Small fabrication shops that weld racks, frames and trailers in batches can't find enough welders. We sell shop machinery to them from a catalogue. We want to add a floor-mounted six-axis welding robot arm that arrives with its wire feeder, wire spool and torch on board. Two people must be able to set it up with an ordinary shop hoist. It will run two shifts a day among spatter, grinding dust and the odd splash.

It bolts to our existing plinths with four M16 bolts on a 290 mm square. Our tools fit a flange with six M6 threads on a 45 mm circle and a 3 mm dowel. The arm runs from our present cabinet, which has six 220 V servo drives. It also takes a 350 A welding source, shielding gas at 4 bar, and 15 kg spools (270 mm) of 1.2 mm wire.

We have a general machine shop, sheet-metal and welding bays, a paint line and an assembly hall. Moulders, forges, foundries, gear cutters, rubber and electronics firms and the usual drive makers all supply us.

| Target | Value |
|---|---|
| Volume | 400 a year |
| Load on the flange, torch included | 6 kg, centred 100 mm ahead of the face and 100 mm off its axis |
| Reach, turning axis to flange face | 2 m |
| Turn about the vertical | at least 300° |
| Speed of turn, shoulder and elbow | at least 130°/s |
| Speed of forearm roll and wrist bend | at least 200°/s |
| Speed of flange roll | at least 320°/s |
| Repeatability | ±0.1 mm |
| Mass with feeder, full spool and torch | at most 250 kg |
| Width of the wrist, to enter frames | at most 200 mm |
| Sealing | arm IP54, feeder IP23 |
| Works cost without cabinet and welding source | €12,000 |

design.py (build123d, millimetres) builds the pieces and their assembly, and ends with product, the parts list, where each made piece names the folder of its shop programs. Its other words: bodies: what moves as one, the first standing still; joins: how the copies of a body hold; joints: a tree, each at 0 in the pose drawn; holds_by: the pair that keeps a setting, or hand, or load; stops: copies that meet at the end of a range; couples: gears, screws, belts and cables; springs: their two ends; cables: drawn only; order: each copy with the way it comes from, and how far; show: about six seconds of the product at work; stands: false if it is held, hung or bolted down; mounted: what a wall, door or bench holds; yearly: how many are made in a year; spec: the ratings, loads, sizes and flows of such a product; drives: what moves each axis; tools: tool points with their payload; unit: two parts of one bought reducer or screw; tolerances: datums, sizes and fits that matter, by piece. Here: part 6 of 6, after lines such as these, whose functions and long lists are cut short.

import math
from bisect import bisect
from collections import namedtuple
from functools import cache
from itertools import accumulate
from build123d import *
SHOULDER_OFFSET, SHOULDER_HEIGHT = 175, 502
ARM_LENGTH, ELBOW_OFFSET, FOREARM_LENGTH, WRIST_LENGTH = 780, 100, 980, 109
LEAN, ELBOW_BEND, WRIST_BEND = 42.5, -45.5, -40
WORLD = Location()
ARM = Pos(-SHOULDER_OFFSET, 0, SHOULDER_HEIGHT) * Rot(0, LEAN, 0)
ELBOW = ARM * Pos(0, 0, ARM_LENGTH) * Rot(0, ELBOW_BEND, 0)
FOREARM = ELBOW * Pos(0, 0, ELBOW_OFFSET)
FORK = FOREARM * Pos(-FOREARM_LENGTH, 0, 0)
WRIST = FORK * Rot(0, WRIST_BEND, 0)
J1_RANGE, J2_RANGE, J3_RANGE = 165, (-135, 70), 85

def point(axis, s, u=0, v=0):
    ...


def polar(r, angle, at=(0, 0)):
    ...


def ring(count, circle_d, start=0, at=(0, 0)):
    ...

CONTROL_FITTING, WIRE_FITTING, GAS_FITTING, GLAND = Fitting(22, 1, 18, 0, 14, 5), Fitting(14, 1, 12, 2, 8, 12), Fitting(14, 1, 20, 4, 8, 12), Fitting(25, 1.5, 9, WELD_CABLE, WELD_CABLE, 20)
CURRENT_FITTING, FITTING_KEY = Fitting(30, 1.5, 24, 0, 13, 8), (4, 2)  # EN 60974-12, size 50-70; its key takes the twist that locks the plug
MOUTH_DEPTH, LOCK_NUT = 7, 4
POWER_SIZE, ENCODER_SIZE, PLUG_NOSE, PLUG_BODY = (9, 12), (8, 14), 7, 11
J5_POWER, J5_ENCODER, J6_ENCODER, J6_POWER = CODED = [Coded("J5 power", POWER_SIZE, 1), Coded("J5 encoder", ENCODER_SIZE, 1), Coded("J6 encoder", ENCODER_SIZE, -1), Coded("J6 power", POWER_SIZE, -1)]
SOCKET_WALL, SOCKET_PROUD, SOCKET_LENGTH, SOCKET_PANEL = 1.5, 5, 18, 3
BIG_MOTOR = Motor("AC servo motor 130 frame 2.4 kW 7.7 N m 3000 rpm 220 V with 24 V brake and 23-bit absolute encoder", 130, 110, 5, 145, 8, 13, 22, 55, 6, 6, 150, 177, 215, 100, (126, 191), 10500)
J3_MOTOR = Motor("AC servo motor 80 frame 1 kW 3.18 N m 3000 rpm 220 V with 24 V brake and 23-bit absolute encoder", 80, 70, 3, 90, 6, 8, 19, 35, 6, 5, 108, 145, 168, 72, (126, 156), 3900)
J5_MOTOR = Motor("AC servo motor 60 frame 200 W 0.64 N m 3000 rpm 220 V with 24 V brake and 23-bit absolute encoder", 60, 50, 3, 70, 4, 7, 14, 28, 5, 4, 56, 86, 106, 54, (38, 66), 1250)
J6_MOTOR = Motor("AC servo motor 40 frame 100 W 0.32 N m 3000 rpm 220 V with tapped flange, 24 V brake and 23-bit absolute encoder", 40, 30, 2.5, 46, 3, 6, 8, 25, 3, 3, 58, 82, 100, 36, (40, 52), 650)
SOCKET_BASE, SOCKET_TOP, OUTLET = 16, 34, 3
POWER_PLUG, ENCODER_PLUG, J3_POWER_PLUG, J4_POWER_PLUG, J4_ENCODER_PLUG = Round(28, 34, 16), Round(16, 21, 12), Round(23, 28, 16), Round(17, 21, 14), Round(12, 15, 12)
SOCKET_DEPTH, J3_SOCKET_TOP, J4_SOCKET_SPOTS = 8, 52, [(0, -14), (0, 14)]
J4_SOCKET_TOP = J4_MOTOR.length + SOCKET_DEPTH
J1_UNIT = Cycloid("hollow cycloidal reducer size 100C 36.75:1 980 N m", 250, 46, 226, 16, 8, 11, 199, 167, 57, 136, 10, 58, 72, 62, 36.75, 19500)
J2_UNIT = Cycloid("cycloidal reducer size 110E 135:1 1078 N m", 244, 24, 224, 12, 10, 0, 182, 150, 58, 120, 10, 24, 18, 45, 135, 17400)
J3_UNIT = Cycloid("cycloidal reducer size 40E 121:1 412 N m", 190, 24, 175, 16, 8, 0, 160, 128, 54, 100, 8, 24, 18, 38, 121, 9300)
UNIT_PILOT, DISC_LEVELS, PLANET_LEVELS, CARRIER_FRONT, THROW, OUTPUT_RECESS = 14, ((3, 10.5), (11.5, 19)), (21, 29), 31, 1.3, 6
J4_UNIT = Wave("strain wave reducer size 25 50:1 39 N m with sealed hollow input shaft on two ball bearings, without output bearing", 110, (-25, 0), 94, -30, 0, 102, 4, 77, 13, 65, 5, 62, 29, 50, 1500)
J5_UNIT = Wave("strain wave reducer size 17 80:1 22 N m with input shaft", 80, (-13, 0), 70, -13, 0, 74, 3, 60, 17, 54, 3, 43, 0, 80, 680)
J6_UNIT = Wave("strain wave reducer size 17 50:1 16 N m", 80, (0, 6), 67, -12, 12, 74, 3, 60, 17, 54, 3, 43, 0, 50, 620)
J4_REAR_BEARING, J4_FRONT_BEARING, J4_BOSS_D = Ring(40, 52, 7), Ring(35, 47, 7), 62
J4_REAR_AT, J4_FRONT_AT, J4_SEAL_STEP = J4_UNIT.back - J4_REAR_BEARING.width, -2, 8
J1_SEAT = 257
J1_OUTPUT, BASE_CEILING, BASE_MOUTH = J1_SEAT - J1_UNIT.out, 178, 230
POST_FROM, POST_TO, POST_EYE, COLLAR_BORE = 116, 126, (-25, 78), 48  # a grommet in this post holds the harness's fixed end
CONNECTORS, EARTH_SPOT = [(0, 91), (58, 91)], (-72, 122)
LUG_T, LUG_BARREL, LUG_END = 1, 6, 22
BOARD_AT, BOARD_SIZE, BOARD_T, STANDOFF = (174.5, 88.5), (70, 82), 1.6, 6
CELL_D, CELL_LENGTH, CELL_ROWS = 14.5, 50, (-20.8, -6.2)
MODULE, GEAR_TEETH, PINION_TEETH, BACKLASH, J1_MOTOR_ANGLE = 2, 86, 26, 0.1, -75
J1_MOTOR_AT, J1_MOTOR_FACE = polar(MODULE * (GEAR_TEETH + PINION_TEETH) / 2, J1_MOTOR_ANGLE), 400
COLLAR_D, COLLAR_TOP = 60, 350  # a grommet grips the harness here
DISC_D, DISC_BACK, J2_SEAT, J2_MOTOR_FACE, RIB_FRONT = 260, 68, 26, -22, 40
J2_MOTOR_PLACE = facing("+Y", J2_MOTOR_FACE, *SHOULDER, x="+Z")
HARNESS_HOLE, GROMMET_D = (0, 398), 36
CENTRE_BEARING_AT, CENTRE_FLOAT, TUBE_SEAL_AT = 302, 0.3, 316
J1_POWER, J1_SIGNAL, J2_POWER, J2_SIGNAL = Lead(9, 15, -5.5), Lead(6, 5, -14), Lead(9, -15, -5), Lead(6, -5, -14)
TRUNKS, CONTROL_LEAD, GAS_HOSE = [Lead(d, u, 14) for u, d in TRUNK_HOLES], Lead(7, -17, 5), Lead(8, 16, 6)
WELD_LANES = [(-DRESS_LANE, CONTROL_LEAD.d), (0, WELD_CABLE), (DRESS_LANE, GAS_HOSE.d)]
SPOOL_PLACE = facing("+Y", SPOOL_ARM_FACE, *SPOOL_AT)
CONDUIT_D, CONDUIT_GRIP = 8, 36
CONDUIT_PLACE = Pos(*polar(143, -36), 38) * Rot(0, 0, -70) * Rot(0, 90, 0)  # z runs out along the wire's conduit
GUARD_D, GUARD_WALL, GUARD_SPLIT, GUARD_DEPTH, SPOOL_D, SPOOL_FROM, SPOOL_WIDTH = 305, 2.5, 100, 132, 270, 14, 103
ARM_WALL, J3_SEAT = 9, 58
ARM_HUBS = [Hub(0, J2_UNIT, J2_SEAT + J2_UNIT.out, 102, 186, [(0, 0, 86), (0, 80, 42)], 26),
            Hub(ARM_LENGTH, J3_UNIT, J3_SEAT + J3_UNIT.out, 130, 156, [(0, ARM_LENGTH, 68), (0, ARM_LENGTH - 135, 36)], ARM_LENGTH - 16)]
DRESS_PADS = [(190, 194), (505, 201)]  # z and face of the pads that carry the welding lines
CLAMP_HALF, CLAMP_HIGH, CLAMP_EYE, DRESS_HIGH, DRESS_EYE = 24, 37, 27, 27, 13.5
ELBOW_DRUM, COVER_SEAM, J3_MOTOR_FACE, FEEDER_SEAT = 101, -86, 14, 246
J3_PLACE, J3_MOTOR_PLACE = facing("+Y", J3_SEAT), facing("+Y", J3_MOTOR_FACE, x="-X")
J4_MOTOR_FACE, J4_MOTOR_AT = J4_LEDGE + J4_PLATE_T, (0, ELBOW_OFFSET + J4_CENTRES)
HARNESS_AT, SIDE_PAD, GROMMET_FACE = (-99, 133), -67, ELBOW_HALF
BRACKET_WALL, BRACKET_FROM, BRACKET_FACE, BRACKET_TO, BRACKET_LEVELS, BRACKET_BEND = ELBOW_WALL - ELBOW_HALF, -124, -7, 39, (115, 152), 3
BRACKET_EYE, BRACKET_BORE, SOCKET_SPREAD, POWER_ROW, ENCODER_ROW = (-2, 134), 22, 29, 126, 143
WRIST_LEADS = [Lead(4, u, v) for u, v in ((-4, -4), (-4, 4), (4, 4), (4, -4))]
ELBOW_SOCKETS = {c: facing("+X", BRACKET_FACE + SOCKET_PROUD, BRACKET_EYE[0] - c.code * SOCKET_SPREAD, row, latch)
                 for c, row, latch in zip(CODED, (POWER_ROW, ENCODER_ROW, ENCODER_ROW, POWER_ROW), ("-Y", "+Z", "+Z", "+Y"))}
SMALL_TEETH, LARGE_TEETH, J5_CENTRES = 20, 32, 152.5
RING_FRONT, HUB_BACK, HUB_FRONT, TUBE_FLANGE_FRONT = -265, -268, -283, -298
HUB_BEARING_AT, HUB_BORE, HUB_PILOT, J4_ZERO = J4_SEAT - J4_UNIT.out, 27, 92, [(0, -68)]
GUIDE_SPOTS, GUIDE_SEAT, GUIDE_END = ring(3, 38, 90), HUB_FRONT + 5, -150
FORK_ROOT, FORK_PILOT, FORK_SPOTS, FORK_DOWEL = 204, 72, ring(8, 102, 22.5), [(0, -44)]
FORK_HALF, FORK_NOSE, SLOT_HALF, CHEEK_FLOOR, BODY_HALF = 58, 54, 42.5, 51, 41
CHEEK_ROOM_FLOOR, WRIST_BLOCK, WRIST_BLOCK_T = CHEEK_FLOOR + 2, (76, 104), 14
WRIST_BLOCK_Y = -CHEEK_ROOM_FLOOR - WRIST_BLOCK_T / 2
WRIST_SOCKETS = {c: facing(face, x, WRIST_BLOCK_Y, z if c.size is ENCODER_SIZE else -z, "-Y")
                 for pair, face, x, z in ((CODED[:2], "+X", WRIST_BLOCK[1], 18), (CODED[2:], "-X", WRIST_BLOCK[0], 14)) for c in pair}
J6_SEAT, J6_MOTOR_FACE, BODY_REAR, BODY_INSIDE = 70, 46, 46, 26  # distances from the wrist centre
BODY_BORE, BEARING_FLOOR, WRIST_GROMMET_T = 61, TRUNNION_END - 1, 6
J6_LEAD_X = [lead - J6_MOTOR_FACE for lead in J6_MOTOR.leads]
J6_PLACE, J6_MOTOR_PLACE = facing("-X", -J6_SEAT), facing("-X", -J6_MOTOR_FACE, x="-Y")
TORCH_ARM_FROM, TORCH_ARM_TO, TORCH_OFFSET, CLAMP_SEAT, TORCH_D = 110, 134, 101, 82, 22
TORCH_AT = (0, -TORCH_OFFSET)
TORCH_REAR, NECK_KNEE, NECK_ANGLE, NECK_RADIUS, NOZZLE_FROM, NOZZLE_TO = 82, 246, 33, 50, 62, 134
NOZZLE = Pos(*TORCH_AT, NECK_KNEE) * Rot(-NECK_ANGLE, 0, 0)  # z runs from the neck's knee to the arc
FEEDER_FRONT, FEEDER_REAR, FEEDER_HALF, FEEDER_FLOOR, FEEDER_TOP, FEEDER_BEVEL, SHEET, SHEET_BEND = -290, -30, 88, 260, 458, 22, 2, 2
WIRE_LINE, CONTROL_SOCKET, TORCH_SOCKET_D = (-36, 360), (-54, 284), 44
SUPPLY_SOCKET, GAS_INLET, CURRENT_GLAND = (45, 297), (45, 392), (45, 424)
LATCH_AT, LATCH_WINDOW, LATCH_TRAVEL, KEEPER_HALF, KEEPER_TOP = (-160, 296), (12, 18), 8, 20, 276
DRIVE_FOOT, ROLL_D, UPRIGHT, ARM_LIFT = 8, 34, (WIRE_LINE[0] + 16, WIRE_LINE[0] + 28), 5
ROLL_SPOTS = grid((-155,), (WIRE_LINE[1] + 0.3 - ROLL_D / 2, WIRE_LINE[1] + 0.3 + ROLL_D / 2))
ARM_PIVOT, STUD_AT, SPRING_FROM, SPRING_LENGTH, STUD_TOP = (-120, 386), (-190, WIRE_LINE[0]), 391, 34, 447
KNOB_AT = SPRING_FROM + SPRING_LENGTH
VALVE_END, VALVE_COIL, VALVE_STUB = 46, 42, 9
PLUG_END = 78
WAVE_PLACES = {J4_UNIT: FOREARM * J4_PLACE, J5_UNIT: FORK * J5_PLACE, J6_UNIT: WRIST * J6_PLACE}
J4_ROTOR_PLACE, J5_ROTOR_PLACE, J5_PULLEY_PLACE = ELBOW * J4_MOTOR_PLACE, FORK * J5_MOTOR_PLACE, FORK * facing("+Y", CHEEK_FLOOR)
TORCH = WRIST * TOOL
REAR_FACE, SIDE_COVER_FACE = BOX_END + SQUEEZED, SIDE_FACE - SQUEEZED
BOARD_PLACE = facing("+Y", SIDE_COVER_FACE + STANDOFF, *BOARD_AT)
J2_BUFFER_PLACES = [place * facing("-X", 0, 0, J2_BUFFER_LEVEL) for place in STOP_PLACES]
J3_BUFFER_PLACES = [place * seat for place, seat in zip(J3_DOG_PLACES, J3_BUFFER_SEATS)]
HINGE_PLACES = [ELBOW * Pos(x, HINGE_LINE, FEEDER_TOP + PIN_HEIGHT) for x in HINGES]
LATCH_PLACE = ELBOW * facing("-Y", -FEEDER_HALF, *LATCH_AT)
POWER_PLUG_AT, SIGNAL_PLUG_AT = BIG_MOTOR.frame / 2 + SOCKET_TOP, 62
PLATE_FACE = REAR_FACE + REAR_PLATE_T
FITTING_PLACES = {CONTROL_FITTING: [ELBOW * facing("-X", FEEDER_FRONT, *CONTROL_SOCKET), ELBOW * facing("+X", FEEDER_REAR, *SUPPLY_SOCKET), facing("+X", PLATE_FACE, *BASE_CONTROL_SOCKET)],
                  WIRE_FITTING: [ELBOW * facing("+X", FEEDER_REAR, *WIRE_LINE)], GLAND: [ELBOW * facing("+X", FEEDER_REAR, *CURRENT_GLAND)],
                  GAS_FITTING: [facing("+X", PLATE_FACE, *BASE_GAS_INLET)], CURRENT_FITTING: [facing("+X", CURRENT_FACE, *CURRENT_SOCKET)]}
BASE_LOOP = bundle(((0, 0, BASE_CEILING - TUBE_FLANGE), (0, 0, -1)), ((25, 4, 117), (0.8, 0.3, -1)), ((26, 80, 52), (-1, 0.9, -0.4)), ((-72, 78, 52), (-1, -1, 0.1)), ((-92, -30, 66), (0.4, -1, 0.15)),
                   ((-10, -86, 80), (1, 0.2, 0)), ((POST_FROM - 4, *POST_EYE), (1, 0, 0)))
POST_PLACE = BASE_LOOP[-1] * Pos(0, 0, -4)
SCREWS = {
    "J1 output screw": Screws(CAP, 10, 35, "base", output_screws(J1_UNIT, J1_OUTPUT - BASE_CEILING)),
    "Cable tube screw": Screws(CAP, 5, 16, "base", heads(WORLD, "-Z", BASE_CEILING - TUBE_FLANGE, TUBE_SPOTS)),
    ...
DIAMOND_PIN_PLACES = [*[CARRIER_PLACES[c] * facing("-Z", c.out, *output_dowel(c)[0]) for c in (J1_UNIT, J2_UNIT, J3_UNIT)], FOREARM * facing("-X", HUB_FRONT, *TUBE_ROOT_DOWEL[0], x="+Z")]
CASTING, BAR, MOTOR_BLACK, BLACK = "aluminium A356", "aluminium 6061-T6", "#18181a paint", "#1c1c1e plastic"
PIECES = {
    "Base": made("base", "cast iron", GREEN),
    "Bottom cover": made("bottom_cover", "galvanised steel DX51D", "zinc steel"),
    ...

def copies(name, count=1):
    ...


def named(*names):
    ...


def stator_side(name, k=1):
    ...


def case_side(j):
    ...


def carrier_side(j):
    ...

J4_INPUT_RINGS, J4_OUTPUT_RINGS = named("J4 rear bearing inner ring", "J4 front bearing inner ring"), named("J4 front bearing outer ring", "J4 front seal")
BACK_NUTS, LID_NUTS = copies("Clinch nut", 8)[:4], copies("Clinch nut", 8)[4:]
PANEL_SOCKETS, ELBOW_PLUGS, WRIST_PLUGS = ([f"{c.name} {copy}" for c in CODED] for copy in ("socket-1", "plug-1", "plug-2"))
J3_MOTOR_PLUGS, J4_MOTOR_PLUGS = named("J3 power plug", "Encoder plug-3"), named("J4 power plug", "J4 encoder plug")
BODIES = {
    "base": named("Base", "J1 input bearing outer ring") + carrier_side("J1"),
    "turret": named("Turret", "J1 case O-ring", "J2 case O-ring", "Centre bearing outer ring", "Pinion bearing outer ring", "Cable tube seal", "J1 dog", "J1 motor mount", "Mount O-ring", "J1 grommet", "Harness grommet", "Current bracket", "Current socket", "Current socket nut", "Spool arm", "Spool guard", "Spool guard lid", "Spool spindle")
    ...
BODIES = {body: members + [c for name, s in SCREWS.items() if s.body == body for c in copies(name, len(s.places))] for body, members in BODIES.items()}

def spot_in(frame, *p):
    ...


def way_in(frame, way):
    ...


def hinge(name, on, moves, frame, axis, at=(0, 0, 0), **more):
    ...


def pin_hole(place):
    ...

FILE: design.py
def put(members, frame=None, way=None, travel=0):
    members = [members] if isinstance(members, str) else members
    return {"put": [m if m[0] == "@" else named(m)[0] for m in members], **({"from": way_in(frame, way), "travel": travel} if way else {})}


def thread_in(members, frame, *moves):
    """A piece that comes in by several straight moves (way, distance), listed from its place outward."""
    return {**put(members), "path": [[c * far for c in way_in(frame, way)] for way, far in moves]}


def fasten(name, part=slice(None)):
    s = SCREWS[name]
    return put(copies(name, len(s.places))[part], s.places[part][0], "+Z", s.length + 2)


def fasten_on_tube(name, way):
    """A ring of screws between the forearm's flanges: half of them come from above, half from below."""
    s = SCREWS[name]
    ring_of, half = copies(name, len(s.places)), len(s.places) // 2
    return [thread_in(members, FOREARM, (way, s.length + 2), (side, 90)) for members, side in ((ring_of[:half], "+Z"), (ring_of[half:], "-Z"))]


def group(name, *steps):
    return {"group": name, "steps": list(steps)}


def fasten_plate(j):
    """Each screw of a motor's plate goes in with its washer on it."""
    s = SCREWS[f"{j} plate screw"]
    pairs = [group(f"{screw} with washer", put(screw), put(washer, s.places[0], "-Z", s.length + 2)) for screw, washer in zip(*(copies(f"{j} plate {kind}", len(s.places)) for kind in ("screw", "washer")))]
    return [*pairs, *[put("@" + pair["group"], s.places[0], "+Z", s.length + 2) for pair in pairs]]


def motor(name, k=1):
    return stator_side(name, k) + [f"{name} rotor-{k}"]


def cycloid(j):
    return case_side(j) + carrier_side(j) + named(f"{j} reducer input")


def wave(j):
    return case_side(j) + named(f"{j} flexspline", f"{j} wave generator")


def bearing(name):
    return [f"{name} inner ring", f"{name} outer ring"]


def belt_motor(j, k, place, washer):
    return group(f"{j} drive", put(motor(f"{j} motor")), put(f"{j} motor plate", place, "+Z", 30), fasten(f"{j} motor screw"), put(f"Small pulley-{k}", place, "+Z", 26), put(washer, place, "+Z", 5), fasten(f"{j} rotor screw"))


FIRST, SECOND = slice(0, 2), slice(2, 4)
ORDER = [
    put("Base"), put("Diamond pin-1", WORLD, "+Z", 20), put("Grease plug-9", WORLD, "+Y", 12), thread_in("J1 grommet-2", WORLD, ("-X", 70), ("-Z", 130)),
    group("J1 stop", put("J1 stop"), put("J1 buffer-1", WORLD, "-Y", 8), fasten("Buffer screw", FIRST), put("J1 buffer-2", WORLD, "+Y", 8), fasten("Buffer screw", SECOND)),
    put("@J1 stop", WORLD, "+Z", 60), fasten("J1 stop screw"), fasten("Stop foot screw"),
    group("turret", put(cycloid("J1") + bearing("J1 input bearing")), put("Centre gear", WORLD, "+Z", 10), fasten("Centre gear screw"), put(bearing("Centre bearing"), WORLD, "+Z", 12), put("J1 case O-ring", WORLD, "+Z", 60),
          group("turret casting", put("Turret"), put("Cable tube seal", WORLD, "-Z", 70)), put("@turret casting", WORLD, "+Z", 70), fasten("J1 case screw"), put("J1 dog", WORLD, "-Z", 20), fasten("Dog screw"), put("J1 output O-ring", WORLD, "-Z", 10)),
    put("@turret", WORLD, "+Z", 40), fasten("J1 output screw"), put("Cable tube O-ring", WORLD, "-Z", 190), put("J1 cable tube", WORLD, "-Z", 335), fasten("Cable tube screw"), put("J1 grommet", WORLD, "+Z", 14),
    put("Spool arm", WORLD, "+Z", 20), fasten("Spool arm screw"), put("Mount O-ring", WORLD, "+Z", 10), put("J1 motor mount", WORLD, "+Z", 25), fasten("Mount screw"),
    group("J1 drive", put(motor("Main motor")), put("Main motor O-ring-1", WORLD, "-Z", 60), group("pinion", put("J1 pinion"), put(bearing("Pinion bearing"), WORLD, "+Z", 75)), put("@pinion", WORLD, "-Z", 55), fasten("Pinion screw")),
    put("@J1 drive", WORLD, "+Z", 125), fasten("J1 motor screw"),
    put("J2 case O-ring", WORLD, "+Y", 50), put(cycloid("J2"), WORLD, "+Y", 90), fasten("J2 case screw"),
    put("Main motor O-ring-2", WORLD, "-Y", 10), put(motor("Main motor", 2), WORLD, "-Y", 60), fasten("J2 motor screw"), fasten("J2 input screw"),
    put(copies("Grease plug", 3), WORLD, "-Y", 12), put("Grease plug-4", WORLD, "+Z", 12), put("Harness grommet-1", WORLD, "+Y", 14),
    *[group(f"J2 stop {k + 1}", put(f"J2 stop-{k + 1}"), put(f"J2 buffer-{k + 1}", place, "+Z", 8), fasten("J2 buffer screw", part)) for k, (place, part) in enumerate(zip(J2_BUFFER_PLACES, (FIRST, SECOND)))],
    put("@J2 stop 1", WORLD, "+Y", 12), put("@J2 stop 2", WORLD, "+Y", 12), fasten("J2 stop screw"), put("J2 output O-ring", WORLD, "+Y", 10),
    group("lower arm", put("Lower arm"), put(["Diamond pin-2", "Diamond pin-3"], WORLD, "-Y", 20), put(["Grease plug-7", "Grease plug-8"], WORLD, "+Y", 70)),
    put("@lower arm", WORLD, "+Y", 40), put("J2 pressure ring", WORLD, "+Y", 80), fasten("J2 output screw"),
    # The harness goes in from the elbow, with its four sockets on the bracket; the contacts at its other end are latched into the base's connectors last
    group("socket bracket", put("Socket bracket"), put(copies("Bracket nut", 2), ELBOW, "+Y", 5), put(PANEL_SOCKETS, ELBOW, "-X", 12)),
    group("elbow", put("Elbow housing"), thread_in("@socket bracket", ELBOW, ("+Y", 7.5), ("+Z", 20), ("+X", 170)), fasten("Bracket screw"), fasten("Lifting plug"), put("Breather", ELBOW, "-X", 12),
          put("J3 case O-ring", WORLD, "+Y", 20), put(cycloid("J3"), WORLD, "+Y", 60), fasten("J3 case screw"), put(["Grease plug-5", "Grease plug-6"], WORLD, "-Y", 115),
          put("J3 motor O-ring", WORLD, "-Y", 110), put(motor("J3 motor"), WORLD, "-Y", 145), fasten("J3 motor screw"), fasten("J3 input screw"),
          put(copies("J3 dog", 2), WORLD, "+Y", 26), fasten("J3 dog screw"),
          *[step for k, place in enumerate(J3_BUFFER_PLACES) for step in (put(f"J3 buffer-{k + 1}", place, "+Z", 8), fasten("J3 buffer screw", slice(k, k + 1)))], put("Harness grommet-2", WORLD, "+Y", 14), put("J3 output O-ring", WORLD, "+Y", 10)),
    put("@elbow", WORLD, "-Y", 40), put("J3 pressure ring", WORLD, "+Y", 60), fasten("J3 output screw"), put(copies("Harness clamp", 2), WORLD, "+Y", 70), fasten("Harness clamp screw"), put(copies("Dress clamp", 2), WORLD, "+Y", 8), fasten("Dress clamp screw"),
    group("J4 gear", put("J4 ring"), put(bearing("Hub bearing"), ELBOW, "-X", 30), fasten("Hub bearing screw"), put("Hub seal", ELBOW, "-X", 15), put(wave("J4") + J4_INPUT_RINGS + J4_OUTPUT_RINGS, ELBOW, "+X", 30), fasten("J4 case screw"), put("Large pulley", ELBOW, "+X", 10), fasten("J4 pulley screw")),
    # The pins of the J4 hub and the tool flange are pressed in on the bench, so that no bearing takes the force
    group("J4 hub", put("J4 hub"), put("Diamond pin-4", ELBOW, "-X", 20)), group("tool flange", put("Tool flange"), put("Tool dowel", TORCH, "+Z", 10)),
    put("@J4 gear", ELBOW, "-X", 75), fasten("J4 ring screw"), put("@J4 hub", ELBOW, "-X", 35), fasten("J4 output screw"), put("J4 cable guide", ELBOW, "-X", 140), fasten("Cable guide screw"),
    # The J4 belt goes in hung on the motor's pulley, and slips endwise onto the large one, which has no flange on that side. The jack screw tensions it, by its torque, and holds the motor while the plate is screwed down through the rear opening
    belt_motor("J4", 1, J4_ROTOR_PLACE, "Pulley washer-1"), put("@J4 drive", ELBOW, "+X", 210), {"put": ["J4 belt-1"], "in_place": "threaded"}, fasten("Belt jack screw"), *fasten_plate("J4"), put("Belt jack nut", ELBOW, "+Y", 12),
    put("Pulley cap gasket", ELBOW, "-X", 5), put("Pulley cap", ELBOW, "-X", 6), fasten("Pulley cap screw"),
    group("wrist", put("Fork"), put("Wrist body", FORK, "-X", 130), put(wave("J5"), WORLD, "+Y", 45), fasten("J5 case screw"), fasten("J5 output screw"),
          put(motor("J6 motor"), WRIST, "+X", 125), fasten("J6 motor screw"), put("Wrist grommet", WORLD, "-Y", 40),
          group("trunnion", put("Trunnion"), put(bearing("Trunnion bearing"), WORLD, "+Y", 10)), put("@trunnion", WORLD, "-Y", 45), fasten("Trunnion screw"),
          put("Wrist block", WORLD, "-Y", 10), fasten("Wrist block screw"), put(WRIST_PLUGS[:2], FORK, "+X", 9), put(WRIST_PLUGS[2:], FORK, "-X", 9),
          put("J6 cap gasket", WRIST, "+X", 12), put("J6 motor cap", WRIST, "+X", 15), fasten("Motor cap screw"), put(wave("J6"), WRIST, "-X", 20), fasten("J6 case screw"), fasten("J6 rotor screw"),
          put("@tool flange", WRIST, "-X", 10), fasten("Tool flange screw"), put("Small pulley-3", WORLD, "+Y", 28),
          belt_motor("J5", 2, J5_ROTOR_PLACE, "Shaft washer"), put("@J5 drive", WORLD, "+Y", 135), {"put": ["J5 belt-1"], "in_place": "threaded"}, put("Pulley washer-2", WORLD, "+Y", 5), fasten("J5 pulley screw"), *fasten_plate("J5"),
          put("Small diamond pin-1", FORK, "+X", 14)),
    put("Forearm tube", ELBOW, "-X", 15), *fasten_on_tube("Tube root screw", "-X"), put("@wrist", ELBOW, "-X", 15), *fasten_on_tube("Fork screw", "+X"),
    # The wrist's plugs are drawn through the tube, the guide and the bracket one by one. All plugs of the elbow are mated now, in the open, after their motors
    put("Bracket grommet", ELBOW, "+X", 45), put(ELBOW_PLUGS + J4_MOTOR_PLUGS, ELBOW, "+X", 40), put(J3_MOTOR_PLUGS, ELBOW, "-X", 12),
    put("Wrist gasket-1", WORLD, "-Y", 8), put("Wrist cover-1", WORLD, "-Y", 15), fasten("Wrist cover screw", slice(0, 5)), put("Wrist gasket-2", WORLD, "+Y", 30), put("Wrist cover-2", WORLD, "+Y", 30), fasten("Wrist cover screw", slice(5, 10)),
    put("J3 cover gasket", WORLD, "-Y", 75), put("J3 cover", WORLD, "-Y", 75), fasten("J3 cover screw"), put("Rear gasket", ELBOW, "+X", 5), put("Rear cover", ELBOW, "+X", 8), fasten("Rear cover screw"),
    put(["Power plug-1", "Encoder plug-1"], WORLD, "-Y", 12), put(["Power plug-2", "Encoder plug-2"], WORLD, "+Z", 12),
    group("connector plate", put("Connector plate"), put("Earth lug", WORLD, "-X", 5), fasten("Earth screw"),
          put(["Gas inlet", "Feeder socket-3"], WORLD, "+X", 28), put(["Gas inlet nut", "Feeder socket nut-3"], WORLD, "-X", 24)),

    put("Connector gasket", WORLD, "+X", 5), put("@connector plate", WORLD, "+X", 25), fasten("Connector plate screw"), put(["Power connector", "Signal connector"], WORLD, "+X", 22), fasten("Connector screw"),
    group("battery", put("Battery cover"), put(copies("Standoff", 4), WORLD, "+Y", 6), put("Battery board", WORLD, "+Y", 8), fasten("Board screw"), put("Cell-1", WORLD, "+Y", 18), put("Cell-2", WORLD, "+Y", 18), {"put": copies("Cell tie", 2), "in_place": "tied"}),
    put("Battery gasket", WORLD, "-Y", 5), put("@battery", WORLD, "-Y", 30), fasten("Battery cover screw"), put("Bottom gasket", WORLD, "-Z", 8), put("Bottom cover", WORLD, "-Z", 8), fasten("Bottom cover screw"),
    put("Current bracket", WORLD, "+Y", 10), fasten("Current bracket screw"), put("Current socket", WORLD, "+X", 28), put("Current socket nut", WORLD, "-X", 24),
    put("Spool guard", WORLD, "+Y", 10), put(["Spool spindle", "Spool hub"], WORLD, "+Y", 105), fasten("Spindle screw"), put(["Spool", "Welding wire"], WORLD, "+Y", 115), put("Spool nut", WORLD, "+Y", 10), put("Spool guard lid", WORLD, "+Y", 12),
    put("Feeder plate", ELBOW, "+Z", 10), fasten("Feeder plate screw"), put("Feeder insulator", ELBOW, "+Z", 12),
    group("feeder case", put("Feeder back"), put(BACK_NUTS, ELBOW, "-Z", 5), put("Feeder frame", WORLD, "-Y", 80)), put("@feeder case", ELBOW, "+Z", 10), thread_in("Drip strip", ELBOW, ("-Z", 8), ("-Y", 120)),
    thread_in("Gas valve", ELBOW, ("-X", 14), ("-Y", 150)), put("Gas coupling", ELBOW, "+X", 12), put("Feeder inlet", ELBOW, "+X", 16), put("Feeder inlet nut", ELBOW, "-X", 14),
    group("wire drive", put(["Wire drive", "Feed roll", "Pressure arm", "Pressure roll"]), put("Pressure spring", ELBOW, "+Z", 60), put("Pressure knob", ELBOW, "+Z", 25)),
    thread_in("@wire drive", ELBOW, ("+Z", 20), ("-Y", 180)), put(copies("Insulating bush", 4), ELBOW, "+Z", 12), fasten("Feeder screw"),
    put(["Torch socket", "Feeder socket-1"], ELBOW, "-X", 40), fasten("Torch socket screw"), put(copies("Torch socket nut", 2), ELBOW, "+X", 6), put("Feeder socket nut-1", ELBOW, "+X", 20), put("Torch plug", ELBOW, "-X", 20),
    put(["Feeder socket-2", "Cable gland"], ELBOW, "+X", 22), put(["Feeder socket nut-2", "Cable gland nut"], ELBOW, "-X", 20),
    group("lid", put("Feeder lid"), put(LID_NUTS, ELBOW, "-Z", 5), put(["Latch body", "Latch slide"], WORLD, "+Y", 16)), put("@lid", ELBOW, "+Z", 210),
    put(copies("Hinge fixed leaf", 2) + copies("Hinge moving leaf", 2), ELBOW, "+Z", 8), fasten("Hinge screw"), fasten("Lid screw"),
    put("Torch adapter", TORCH, "+Z", 10), put(copies("Adapter washer", 6), TORCH, "+Z", 10), fasten("Adapter screw"), put(["Shock sensor", "Sensor stem"], TORCH, "+Z", 8), fasten("Sensor screw"),
    put("Torch arm", TORCH, "+Z", 22), fasten("Stem screw"), fasten("Stem side screw"), put(["Clamp dowel", "Small diamond pin-2"], TORCH, "-Y", 10), put("Torch clamp", TORCH, "-Y", 10), fasten("Torch clamp screw"), put("Torch body", TORCH, "-Z", 36), fasten("Torch set screw"),
    put(["Torch neck", "Gas nozzle", "Contact tip"], TORCH, "+Z", 50), fasten("Neck set screw"),
]


def run(body, frame, *stations):
    """Stations of a cable on one body: x, y, z, and the way that it runs there, if that is held."""
    return [[body, spot_in(frame, *s[:3]), *[way_in(frame, way) for way in s[3:]]] for s in stations]


def cable(d, *runs, finish="black rubber"):
    return {"d": d, "finish": finish, "through": [station for part in runs for station in part]}


def from_plug(body, place):
    return run(body, place, (0, 0, PLUG_BODY, "+Z"))


def to_plug(body, place):
    return run(body, place, (0, 0, PLUG_BODY, "-Z"))


def from_connector(k, y, z):
    return run("base", WORLD, (PLATE_FACE - 16, CONNECTORS[k][0] + y, z, "-X"))


def from_fitting(f, k=0, body="base"):
    return run(body, FITTING_PLACES[f][k], (0, 0, -f.length, "-Z"))


def through_j1(lead):
    _, u, v = lead
    loop = [station for frame in BASE_LOOP[::-1] for station in run("base", frame, (u, v, 0, "+Z"))]
    return run("base", POST_PLACE, (u, v, POST_FROM - POST_TO - 2, "+Z")) + loop + run("turret", WORLD, (u, v, COLLAR_TOP - 9, "+Z"), (u, v, COLLAR_TOP + 5, "+Z"))


def round_j2(u):
    return run("turret", WORLD, (u, DISC_BACK + 4, HARNESS_HOLE[1], "+Y"), (u, 165, HARNESS_HOLE[1], "+Y"), (u - 100, 276 - u, 436 + u, (-1, 0.1, 0.38))) + run("lower arm", ARM, (u, 185, -38, "-Y"), (u, ARM_HUBS[0].floor + CLAMP_EYE, ARM_HUBS[0].clamp - 8, "+Z"))


def round_j3(u):
    x, z = HARNESS_AT
    return (run("lower arm", ARM, (u, ARM_HUBS[1].floor + CLAMP_EYE, ARM_HUBS[1].clamp + 8, "+Z"), (u, 196, ARM_LENGTH + 32, "+Y"))
            + run("elbow", ELBOW, (u - 38, 278 + u, 78 + u, (-0.74, 0, 0.67)), (x + u, 196, z, "-Y"), (x + u, GROMMET_FACE + 4, z, "-Y")))


TRUNK_END = 42  # inside the elbow, where each trunk fans out into its four tails


def trunk(k, start):
    lead = TRUNKS[k]
    u = lead.u
    return cable(lead.d, start, through_j1(lead), run("turret", WORLD, (u, DISC_BACK - 14, HARNESS_HOLE[1], "+Y")), round_j2(u), run("lower arm", ARM, (u, ARM_HUBS[0].floor + CLAMP_EYE + 1, 70, (0, 0.1, 1)), (u, 156, 260, "+Z"), (u, 157, 600, "+Z")),
                 round_j3(u), run("elbow", ELBOW, (HARNESS_AT[0] + u, TRUNK_END, HARNESS_AT[1], "-Y")))


def tail(d, k, start, *stations):
    """From its place in the end of a trunk, through stations in the elbow."""
    return cable(d, run("elbow", ELBOW, (HARNESS_AT[0] + TRUNKS[k].u + start[0], TRUNK_END, HARNESS_AT[1] + start[1], "-Y"), *stations))


def j3_outlet(k, plug):
    return (-J3_SOCKET_TOP - plug.length / 4, J3_MOTOR_FACE - J3_MOTOR.leads[k], plug.d / 2, "-Z")


def j4_outlet(k, plug):
    """Over the bracket, under the motor's cap and up into its plug."""
    y, x = -J4_SOCKET_SPOTS[k][1], J4_MOTOR_FACE + J4_SOCKET_TOP + plug.length / 4
    return [(x - 19, y, 159, "+X"), (x, y, 178, "+Z"), (x, y, J4_MOTOR_AT[1] - plug.d / 2, "+Z")]


def socket_back(c):
    return (*(ELBOW_SOCKETS[c] * Pos(0, 0, -SOCKET_LENGTH)).position, "+X")


def over_rib(k, lead, start):
    """The control lead and the gas hose come from the base through J1, and over the turret's rib."""
    u = WELD_LANES[k][0]
    return start + through_j1(lead) + run("turret", WORLD, (26 + 1.2 * u, 0, 432 - 0.4 * u, (0.45, 0.1, 1)), (58 + u, 70, 474, "+Y"), (36 + u, 235 + u / 2, 452, (-0.4, 1, -0.15)))


def weld_line(k, start, *end):
    """Round the J2 axis, up the lower arm's outer face and past the J3 axis to the feeder."""
    u, d = WELD_LANES[k]
    clamps = [(u, face + DRESS_EYE, z + along, "+Z") for z, face in DRESS_PADS for along in (-8, 8)]
    return cable(d, start, run("turret", WORLD, (-100, 330 + 1.2 * u, 400, (-1, 0, 0.35))), run("lower arm", ARM, (0.9 * u, 290 + 0.9 * u, 50, (-0.1, -0.6, 1)), *clamps, (1.2 * u, 228, 640, (0, 0.3, 1))),
                 run("elbow", ELBOW, (52 + 1.2 * u, 270, 30, (0.1, 0, 1)), (56 + 1.2 * u, 205, 235, (0, -0.6, 1)), *end))


def to_wrist(c, lead):
    """From its plug in the elbow through the bracket's grommet, the J4 guide and the tube to the wrist's socket block."""
    (_, y, z), inner = lead, lead.u > 0
    plug = (ELBOW_SOCKETS[c] * Pos(0, 0, PLUG_BODY)).position
    eye = Vector(plug.X, BRACKET_EYE[0] + y, BRACKET_EYE[1] + z)
    back, out = (eye - plug) / 2, Vector((eye - plug).length / 2, 0, 0)
    bow = [(*(plug + back * (1 - c) + out * s), tuple(back * s + out * c)) for c, s in ring(8, 2)[:5]]
    return cable(lead.d, run("elbow", ELBOW, *bow, (BRACKET_FACE - 10, eye.Y, eye.Z, "-X"), (-80, y, 108 + z, (-1, 0, -0.3)), (GUIDE_END + 2, y, ELBOW_OFFSET + z, "-X")),
                 run("forearm", FOREARM, (HUB_FRONT, y, z, "-X")),
                 run("forearm", FORK, (FORK_ROOT + 70, 1.5 * y, z, (-1, -0.1, 0)), (FORK_ROOT + 4, -11 if inner else -17, 0.6 * z, (-1, -0.4, 0)), (187 if inner else 192, -45, 0.6 * z, "-Y"), (174, -60 if inner else -66, 0.6 * z, "-X"),
                     (WRIST_BLOCK[1], WRIST_BLOCK_Y + (2.5 if inner else -2.5), z, "-X")))


def j5_lead(k):
    side, y = (-1, 1)[k], CHEEK_FLOOR - J5_MOTOR.leads[k]
    return cable(4, run("forearm", FORK, (J5_CENTRES + J5_MOTOR.frame / 2 + OUTLET, y, 0, "+X"), (196, y - 9, side * 8, (0, -1, side * 0.5)), (191, -40, side * 10, "-Y"), (191, -48, side * 10, "-Y"), (176, -63, side * 10, "-X")), to_plug("forearm", FORK * WRIST_SOCKETS[(J5_POWER, J5_ENCODER)[k]]))


COIL_RADIUS, COIL_PITCH, COIL_END = 14, 9.2, -49


def j6_lead(k):
    """Three turns and more in the trunnion: J5's 135 degrees each way open and close the coil by 2 mm."""
    quarters, slope = 14 - 2 * k, COIL_PITCH / (2 * math.pi * COIL_RADIUS)
    coil = [(x, COIL_END - COIL_PITCH * (quarters - q) / 4, z, (-z / COIL_RADIUS, slope, x / COIL_RADIUS)) for q in range(quarters + 1) for x, z in [polar(COIL_RADIUS, 90 + 90 * q)]]
    top, (x, z) = coil[0][1], polar(0.8 * COIL_RADIUS, 160 + 90 * quarters)
    return cable(4, from_plug("forearm", FORK * WRIST_SOCKETS[(J6_ENCODER, J6_POWER)[k]]), run("forearm", FORK, (32, top + 4, 14 - 14 * k, (-1, -0.3, 0.55 * k)), *coil, (x, COIL_END + 5, z, (-z - x / 2, 8, x - z / 2))),
                 run("wrist", WRIST, (J6_LEAD_X[1 - k], -BODY_INSIDE - WRIST_GROMMET_T, 0, "+Y"), (J6_LEAD_X[1 - k], -J6_MOTOR.frame / 2 - OUTLET, 0, "+Y")))


def socket_pin(y, z):
    return (FEEDER_FRONT + 34, WIRE_LINE[0] + y, WIRE_LINE[1] + z)


# The electrics. The drives, brake relays, 24 V supply and two-channel stop circuit are in the cabinet; a stop drops the drives' contactors and with them all brakes.
#   Motor rails, 220 V three-phase from six fused drives, by the power connector. On its 40 A contacts: J1 and J2 12 A (36 A peak) on 1.5 mm2 to 40 A plugs, and J3 5.5 A (17 A) on 1 mm2 to a 28 A plug.
#     On its 10 A contacts: J4 2.6 A (8 A) on 0.5 mm2 to a 14 A plug, and J5 1.5 A (4.5 A) and J6 1 A (3 A) on 0.34 mm2 to 8 A plugs.
#   Brake rail, 24 V 3.5 A from the relay board: one pair in each motor's power cable.
#   Encoder rail, 5 V 0.9 A from the drives, by the signal connector: a shielded cable with supply, data and back-up pairs to each encoder.
#     Each shield has a pole of its own and the metal shell in every plug, and so runs unbroken from the signal connector to its encoder's case.
#   Back-up rail, 3.6 V 0.4 mA from the two cells, through the battery board's diodes to the signal connector.
#   J3 to J6 share a power trunk and a signal trunk as far as the elbow. Their tails plug into the J3 and J4 motors, and end for J5 and J6 in the bracket's sockets; these two plug in again at the wrist block.
#     Flexible conduits sleeve the trunks outside J2 and J3.
#   Feed motor and gas valve, 24 V 3 A from the welding source, by the feeder socket on the base, the control lead and the feeder's rear socket.
#   The shock sensor's contact joins the stop circuit by the torch cable, the torch socket, a pair of the control lead, and the link in the base to the signal connector.
#   Welding current, 350 A from the welding source, by the current socket on the turret, one length of 70 mm2 up the outside of the arm and through the feeder's gland to the torch socket, and the torch cable; it returns by the work clamp.
#   The gas goes from its inlet on the base by its hose, through the valve, and along the torch cable. These three lines run on the far side of the arm
#   Earth runs from the power connector to the earth screw, and in each motor cable.
J1_X, J1_Y = J1_MOTOR_AT
J1_POWER_Z, J1_SIGNAL_Z = (J1_MOTOR_FACE + lead for lead in BIG_MOTOR.leads)
J2_POWER_Y, J2_SIGNAL_Y = (J2_MOTOR_FACE - lead for lead in BIG_MOTOR.leads)
SLEEVE_D = 28
CABLES = [
    cable(J1_POWER.d, from_connector(0, 8, 60), through_j1(J1_POWER), run("turret", WORLD, (55, -6, 445, (1, 0, 0.7)), (108, -55, 490, (0.1, -1, 0.25)), (106, -170, J1_POWER_Z - 4, "-Y"), (J1_X + 17, J1_Y - POWER_PLUG_AT - 5, J1_POWER_Z, "-X"))),
    cable(J1_SIGNAL.d, from_connector(1, -8, 75), through_j1(J1_SIGNAL), run("turret", WORLD, (20, -18, 480, (0.3, 0, 1)), (85, -34, 570, (1, -0.5, 0.4)), (100, -130, J1_SIGNAL_Z, "-Y"), (J1_X + 10.5, J1_Y - SIGNAL_PLUG_AT - 4, J1_SIGNAL_Z, "-X"))),
    cable(J2_POWER.d, from_connector(0, 0, 75), through_j1(J2_POWER), run("turret", WORLD, (-48, -22, 440, (-0.5, -0.4, 1)), (-85, -105, 560, (-0.3, -0.6, 1)), (-SHOULDER_OFFSET + 17, J2_POWER_Y, SHOULDER_HEIGHT + POWER_PLUG_AT + 5, "-X"))),
    cable(J2_SIGNAL.d, from_connector(1, 0, 60), through_j1(J2_SIGNAL), run("turret", WORLD, (-52, -40, 420, (-0.5, -0.8, 1)), (-90, -168, 524, (-0.2, -1, 0.8)), (-SHOULDER_OFFSET + 10.5, J2_SIGNAL_Y, SHOULDER_HEIGHT + SIGNAL_PLUG_AT + 4, "-X"))),
    trunk(0, from_connector(0, 8, 115)), trunk(1, from_connector(1, -8, 85)), cable(SLEEVE_D, round_j2(0)[:-1]), cable(SLEEVE_D, round_j3(0)[1:]),
    weld_line(0, over_rib(0, CONTROL_LEAD, from_fitting(CONTROL_FITTING, 2)), (26, 92, SUPPLY_SOCKET[1], (-0.2, -1, 0.2)), (FEEDER_REAR + CONTROL_FITTING.high - MOUTH_DEPTH, *SUPPLY_SOCKET, "-X")),
    weld_line(1, from_fitting(CURRENT_FITTING, body="turret") + run("turret", WORLD, (-25, 201, 359, (-0.1, 1, 0)), (-40, 290, 375, (-0.5, 1, 0.4))),
              (73, 127, 403, (0, -1, 0.4)), (FEEDER_REAR + GLAND.high, *CURRENT_GLAND, "-X"), (-100, *CURRENT_GLAND, "-X"), (-190, 14, 402, (-1, -0.8, -0.55)), (*socket_pin(7, 12), (-1, -0.4, -0.3))),
    weld_line(2, over_rib(2, GAS_HOSE, from_fitting(GAS_FITTING)), (54, 96, GAS_INLET[1] - 32, (-0.4, -1, 0.9)), (FEEDER_REAR + VALVE_STUB + 9, *GAS_INLET, "-X")),
    tail(6, 0, (-3, 0), (-109, -4, 126, (0, -1, -0.4)), (-98, -46, 70, (0.3, -0.8, -1)), (-76, -88, 50, (0.6, -1, -0.3)), j3_outlet(0, J3_POWER_PLUG)),
    tail(4, 1, (-2, -2), (-97, -4, 126, (-0.1, -1, -0.4)), (-86, -44, 74, (0.3, -0.8, -1)), (-68, -112, 56, (0.2, -1, -0.3)), j3_outlet(1, ENCODER_PLUG)),
    tail(4.5, 0, (1, 4), (-88, 16, 152, (1, -0.3, 0.5)), *j4_outlet(0, J4_POWER_PLUG)),
    tail(4, 1, (-2, 2), (-84, 0, 140, (0.7, -1, 0.4)), *j4_outlet(1, J4_ENCODER_PLUG)),
    tail(4, 0, (0.5, -4), (-88, 2, 119, (0.7, -1, -0.1)), (-50, -29, 124, (1, -0.2, 0.1)), socket_back(J5_POWER)),
    tail(4, 0, (3.5, -1), (-84, 22, 122, (1, -0.1, -0.1)), socket_back(J6_POWER)),
    tail(4, 1, (2, -2), (-76, 2, 132, (0.7, -1, 0.1)), socket_back(J5_ENCODER)),
    tail(4, 1, (2, 2), (-72, 24, 139, (1, 0, 0.15)), socket_back(J6_ENCODER)),
    *[to_wrist(c, lead) for c, lead in zip(CODED, WRIST_LEADS)], j5_lead(0), j5_lead(1), j6_lead(0), j6_lead(1),
    cable(3, run("base", BOARD_PLACE, (20, 24, BOARD_T, "+Z")), run("base", WORLD, (172, -76, 44, (-1, 0.3, -0.3)), (145, -45, 32, "+Y"), (160, 40, 32, (0.6, 1, 0)), (198, CONNECTORS[1][0] + 12, 46, (1, 0, 0.4)), (PLATE_FACE - 16, CONNECTORS[1][0] + 12, 52, "+X")), finish="red plastic"),  # slack to lay the cover aside
    cable(3, run("base", FITTING_PLACES[CONTROL_FITTING][2], (4, -6, -CONTROL_FITTING.length, "-Z")), run("base", WORLD, (198, 0, 38, "+Y"), (PLATE_FACE - 16, CONNECTORS[1][0] - 12, 52, "+X"))),
    *[cable(1.6, run("base", BOARD_PLACE, (-CELL_LENGTH / 2, v, BOARD_T + CELL_D / 2, "-X"), (-31 - k, v + 12, BOARD_T + 14, "+Y"), (u, 12, BOARD_T + 19, (0.6, 1, 0)), (u + 2, 24, BOARD_T, "-Z")), finish="red plastic") for k, (v, u) in enumerate(zip(CELL_ROWS, (-22, -10)))],
    cable(4, from_connector(0, -8, 124), run("base", WORLD, (206, -22, 122, "-Y"), (REAR_FACE - LUG_BARREL / 2, EARTH_SPOT[0] + LUG_END, EARTH_SPOT[1], "-Y")), finish="#b8c820 plastic"),
    *[cable(2.5, run("elbow", ELBOW, (FEEDER_REAR - 18, SUPPLY_SOCKET[0] + y, SUPPLY_SOCKET[1] + 1, "-X"), (-90, 53 + y, 314, (-1, 0.1, 0.4)), (-125, 53 + y, WIRE_LINE[1] - 22, (-1, 0, 0.3))), finish=finish) for y, finish in ((2, "red plastic"), (5, BLACK))],
    cable(3, run("elbow", ELBOW, (FEEDER_REAR - 18, SUPPLY_SOCKET[0], SUPPLY_SOCKET[1] - 5, "-X"), (-160, 40, 288, "-X"), (-235, -20, 286, (-1, -1, 0)), (FEEDER_FRONT + 18, *CONTROL_SOCKET, "-X"))),
    cable(6, run("elbow", ELBOW, (FEEDER_REAR - VALVE_END, *GAS_INLET, "-X"), (-170, 45, 392, "-X"), (-218, 16, 370, (-1, -1, -0.6)), (*socket_pin(14, -6), "-X")), finish="blue plastic"),
    cable(3, run("elbow", ELBOW, (*socket_pin(2, -15), "+X"), (-230, 8, 314, (0.5, 1, -0.6)), (-160, 52, 288, "+X"), (FEEDER_REAR - 18, SUPPLY_SOCKET[0] + 5, SUPPLY_SOCKET[1] - 3, "+X"))),
    cable(3, run("elbow", ELBOW, (FEEDER_REAR - 18, SUPPLY_SOCKET[0] - 4, SUPPLY_SOCKET[1] + 5, "-X"), (FEEDER_REAR - 38, 41, 322, "+Z"), (FEEDER_REAR - 22, GAS_INLET[0], GAS_INLET[1] - VALVE_COIL, "+Z")), finish="red plastic"),
    cable(3, run("flange", TORCH, (8, -31, 50, "-Y"), (8, -62, 62, (0, -1, 0.8)), (6, -TORCH_OFFSET + 11, TORCH_REAR, "+Z"))),
    # The wire's conduit is 2.1 m long, for ends that part by 1.74 m at most. It is stiff, and carries its slack in a free bow behind the robot and to its right
    cable(CONDUIT_D, run("turret", SPOOL_PLACE * CONDUIT_PLACE, (0, 0, 0, "+Z"), (0, 0, CONDUIT_GRIP, "+Z")), run("turret", WORLD, (595, 150, 730, (0.7, 1, -0.25))),
          run("elbow", ELBOW, (605, 555, -245, (0.3, 0.1, 1)), (245, 90, 155, (-0.8, -1, 0.2)), (FEEDER_REAR + WIRE_FITTING.high, *WIRE_LINE, "-X"), (FEEDER_REAR + WIRE_FITTING.high - MOUTH_DEPTH, *WIRE_LINE, "-X"))),
    cable(19, run("elbow", ELBOW, (FEEDER_FRONT - PLUG_END, *WIRE_LINE, "-X"), (-764, -22, 333, (-1, 0.02, -0.29))), run("flange", TORCH, (*TORCH_AT, TORCH_REAR, "+Z"))),
]


def fed(wire):
    """How far the spool and the rolls have turned when so much wire is used."""
    return {joint: -round(360 * wire / math.pi / d) for joint, d in (("spool", SPOOL_D - 14), ("feed roll", ROLL_D))}


product = {
    "name": "Six-axis arc welding robot, 6 kg, 2 m reach",
    "yearly": 400,
    "pieces": PIECES,
    "bodies": BODIES,
    "joins": [
        ["Diamond pin-1", "Base-1", "press"], ["Diamond pin-2", "Lower arm-1", "press"], ["Diamond pin-3", "Lower arm-1", "press"], ["Diamond pin-4", "J4 hub-1", "press"],
        ["Small diamond pin-1", "Fork-1", "press"], ["Tool dowel-1", "Tool flange-1", "press"], ["Clamp dowel-1", "Torch arm-1", "press"], ["Small diamond pin-2", "Torch arm-1", "press"],
        ["Centre bearing inner ring-1", "Centre gear-1", "press"], ["Pinion bearing inner ring-1", "J1 pinion-1", "press"], ["Trunnion bearing inner ring-1", "Trunnion-1", "press"],  # their outer rings float
        ["Cable tube seal-1", "Turret-1", "press"], ["Hub seal-1", "J4 ring-1", "press"], ["J1 grommet-2", "Base-1", "press"], ["Wrist grommet-1", "Wrist body-1", "press"],
        ["Harness grommet-1", "Turret-1", "press"], ["Harness grommet-2", "Elbow housing-1", "press"], ["J1 grommet-1", "Turret-1", "press"], ["Spool guard lid-1", "Spool guard-1", "snap"],
        *[[socket, "Socket bracket-1", "snap"] for socket in PANEL_SOCKETS], *[[plug, socket, "snap"] for plug, socket in zip(ELBOW_PLUGS, PANEL_SOCKETS)], *[[plug, "Wrist block-1", "snap"] for plug in WRIST_PLUGS],
        *[[piece, "Socket bracket-1", "press"] for piece in ("Bracket grommet-1", *copies("Bracket nut", 2))],
        *[[f"{plug}-{k}", f"Main motor {part}-{k}", "press"] for k in (1, 2) for plug, part in (("Power plug", "housing"), ("Encoder plug", "encoder"))],  # pushed in and locked by their union nuts
        *[[plug, part, "press"] for plug, part in zip(J3_MOTOR_PLUGS + J4_MOTOR_PLUGS, named("J3 motor brake", "J3 motor encoder", "J4 motor encoder", "J4 motor encoder"))],  # likewise
        *[[f"Cell tie-{k}", other, "tie"] for k in (1, 2) for other in ("Cell-1", "Cell-2", "Battery board-1")],
        ["Feeder back-1", "Feeder frame-1", "weld"],  # stitched corner seams
        ["Latch body-1", "Feeder lid-1", "snap"], *[[nut, sheet, "press"] for nuts, sheet in ((BACK_NUTS, "Feeder back-1"), (LID_NUTS, "Feeder lid-1")) for nut in nuts],
        ["Drip strip-1", "Feeder back-1", "glue"],
    ],
    "joints": [
        hinge("J1", "base", "turret", WORLD, "+Z", (0, 0, J1_SEAT - 20), range=[-J1_RANGE, J1_RANGE]),
        hinge("J2", "turret", "lower arm", ARM, "+Y", (0, J2_SEAT + 20, 0), range=[end - LEAN for end in J2_RANGE]),
        hinge("J3", "lower arm", "elbow", ELBOW, "+Y", (0, J3_SEAT + 20, 0), range=[-J3_RANGE - ELBOW_BEND, J3_RANGE - ELBOW_BEND]),
        hinge("J4", "elbow", "forearm", FOREARM, "-X", (HUB_BEARING_AT, 0, 0), range=[-150, 150]),
        hinge("J5", "forearm", "wrist", FORK, "+Y", range=[-120 - WRIST_BEND, 150 - WRIST_BEND]),
        hinge("J6", "wrist", "flange", WRIST, "-X", (-J6_SEAT - 6, 0, 0), range=[-360, 360]),
        hinge("J1 input", "turret", "J1 input", WORLD, "+Z", (0, 0, CENTRE_BEARING_AT)),
        hinge("J1 rotor", "turret", "J1 rotor", WORLD, "+Z", (*J1_MOTOR_AT, J1_MOTOR_FACE + 5)),
        hinge("J2 rotor", "turret", "J2 rotor", J2_MOTOR_PLACE, "+Z", (0, 0, -5)),
        hinge("J3 rotor", "elbow", "J3 rotor", ELBOW * J3_MOTOR_PLACE, "+Z", (0, 0, -5)),
        hinge("J4 input", "elbow", "J4 input", WAVE_PLACES[J4_UNIT], "+Z", (0, 0, J4_REAR_AT + J4_REAR_BEARING.width / 2)),
        hinge("J4 rotor", "elbow", "J4 rotor", J4_ROTOR_PLACE, "+Z", (0, 0, -5)),
        hinge("J5 input", "forearm", "J5 input", J5_PULLEY_PLACE, "+Z", (0, 0, 2)),
        hinge("J5 rotor", "forearm", "J5 rotor", J5_ROTOR_PLACE, "+Z", (0, 0, -5)),
        hinge("J6 rotor", "wrist", "J6 rotor", WRIST * J6_MOTOR_PLACE, "+Z", (0, 0, -5)),
        hinge("spool", "turret", "spool", SPOOL_PLACE, "+Z", (0, 0, 60), holds_by=["Spool hub-1", "Spool spindle-1"]),
        hinge("feed roll", "elbow", "feed roll", ELBOW, "+Y", point("Y", sum(UPRIGHT) / 2, *ROLL_SPOTS[0])),  # the welding source runs it, not the robot's controller
        hinge("pressure arm", "elbow", "pressure arm", ELBOW, "+Y", point("Y", UPRIGHT[0] - 4, *ARM_PIVOT), range=[0, ARM_LIFT]),
        hinge("pressure roll", "pressure arm", "pressure roll", ELBOW, "-Y", point("Y", UPRIGHT[0] - 4, *ROLL_SPOTS[1])),
        hinge("feeder lid", "elbow", "feeder lid", HINGE_PLACES[0], "-X", range=[0, 165], holds_by="hand", after={"latch": LATCH_TRAVEL}),
        {"name": "latch", "type": "slide", "on": "feeder lid", "moves": "latch", "at": spot_in(LATCH_PLACE, 0, 0, -5), "axis": way_in(ELBOW, "+Z"), "range": [0, LATCH_TRAVEL], "holds_by": "hand"},  # its own spring shuts it again
    ],
    "couples": [
        {"follows": "J1 input", "drive": "J1", "ratio": -J1_UNIT.ratio, "between": named("J1 reducer input", "J1 crank"), "unit": True},
        {"follows": "J1 rotor", "drive": "J1 input", "ratio": -GEAR_TEETH / PINION_TEETH, "between": named("J1 pinion", "Centre gear")},
        {"follows": "J2 rotor", "drive": "J2", "ratio": J2_UNIT.ratio, "between": named("J2 reducer input", "J2 crank"), "unit": True},
        {"follows": "J3 rotor", "drive": "J3", "ratio": -J3_UNIT.ratio, "between": named("J3 reducer input", "J3 crank"), "unit": True},
        {"follows": "J4 input", "drive": "J4", "ratio": -J4_UNIT.ratio, "between": named("J4 wave generator", "J4 flexspline"), "unit": True},
        {"follows": "J4 rotor", "drive": "J4 input", "between": named("Small pulley-1", "Large pulley"), "belt": "J4 belt-1"},
        {"follows": "J5 input", "drive": "J5", "ratio": -J5_UNIT.ratio, "between": named("J5 wave generator", "J5 flexspline"), "unit": True},
        {"follows": "J5 rotor", "drive": "J5 input", "between": named("Small pulley-2", "Small pulley-3"), "belt": "J5 belt-1"},
        {"follows": "J6 rotor", "drive": "J6", "ratio": -J6_UNIT.ratio, "between": named("J6 wave generator", "J6 flexspline"), "unit": True},
        {"follows": "pressure roll", "drive": "feed roll", "between": named("Pressure roll", "Feed roll"), "friction": True},
    ],
    "stops": [{"joint": "pressure arm", "at": 0, "between": named("Pressure roll", "Feed roll")}],
    "springs": [{"copy": "Pressure spring-1", "from": ["pressure arm", spot_in(ELBOW, *STUD_AT, SPRING_FROM)], "to": ["elbow", spot_in(ELBOW, *STUD_AT, KNOB_AT)]}],
    # Motor torque x ratio x efficiency (0.8 to 0.85 cycloidal, 0.7 strain wave), or the reducer's rating where that is less
    "drives": [{"joint": joint, "by": [f"{name} stator-{k}", f"{name} rotor-{k}"], "rated": rated, "peak": peak, "speed": speed, "brake": True} for joint, name, k, rated, peak, speed in (
        ("J1", "Main motor", 1, 750, 2240, 148), ("J2", "Main motor", 2, 881, 2644, 133), ("J3", "J3 motor", 1, 305, 920, 148), ("J4", "J4 motor", 1, 39, 98, 222), ("J5", "J5 motor", 1, 22, 43, 222), ("J6", "J6 motor", 1, 11, 33, 360))],
    "tools": [{"on": "Tool flange-1", "at": spot_in(TORCH, 0, 0, 0), "payload_kg": 6}],

    # Each diamond pin's hole is placed from its reducer's seat
    "tolerances": {"Base": {"datums": [[0, J1_UNIT.out_d / 2 - 4, J1_OUTPUT], [0, 0, J1_OUTPUT + OUTPUT_RECESS / 2]], "features": [pin_hole(DIAMOND_PIN_PLACES[0])]},
                   "Lower arm": {"datums": [[0, ARM_HUBS[0].output, J2_UNIT.out_d / 2 - 4], *[[0, h.output - OUTPUT_RECESS / 2, h.z] for h in ARM_HUBS]], "features": [pin_hole(ARM.inverse() * place) for place in DIAMOND_PIN_PLACES[1:3]]}},
    "cables": CABLES,
    "order": ORDER,
    "show": [{"move": {"J1": -35, "J2": -52, "J3": 34, "J4": 20, "J5": -12, "J6": -30}, "seconds": 1.4},
             {"move": {"J2": -70, "J3": 38, "J5": -6}, "seconds": 0.6},
             {"move": {"J1": 20, "J2": -66, "J3": 32, "J4": -20, "J5": -4, "J6": 30, **fed(260)}, "seconds": 2.1, "steady": True},
             {"move": {"J1": 26, "J2": -98, "J3": 88, "J4": -35, "J5": -30, "J6": 80, **fed(430)}, "seconds": 1.4, "steady": True},
             {"move": {"J1": 0, "J2": 0, "J3": 0, "J4": 0, "J5": 0, "J6": 0}, "seconds": 1.5}],
    "stands": False,
    "mounted": ["Base-1"],
    # 170 kg for the robot; the feeder (8), the spool on its holder (19) and the torch (2) are estimates
    "spec": {"grams": 199000, "ip": 54, "mates": [["Base-1", "holes 290"], ["Tool flange-1", "PCD 45"]],
             "flows": [{"of": "argon", "bar": 4, "in": spot_in(FITTING_PLACES[GAS_FITTING][0], 0, 0, GAS_FITTING.high - 2), "out": spot_in(TORCH * NOZZLE, 6, 0, NOZZLE_TO - 3), "bore": 2}]},
}
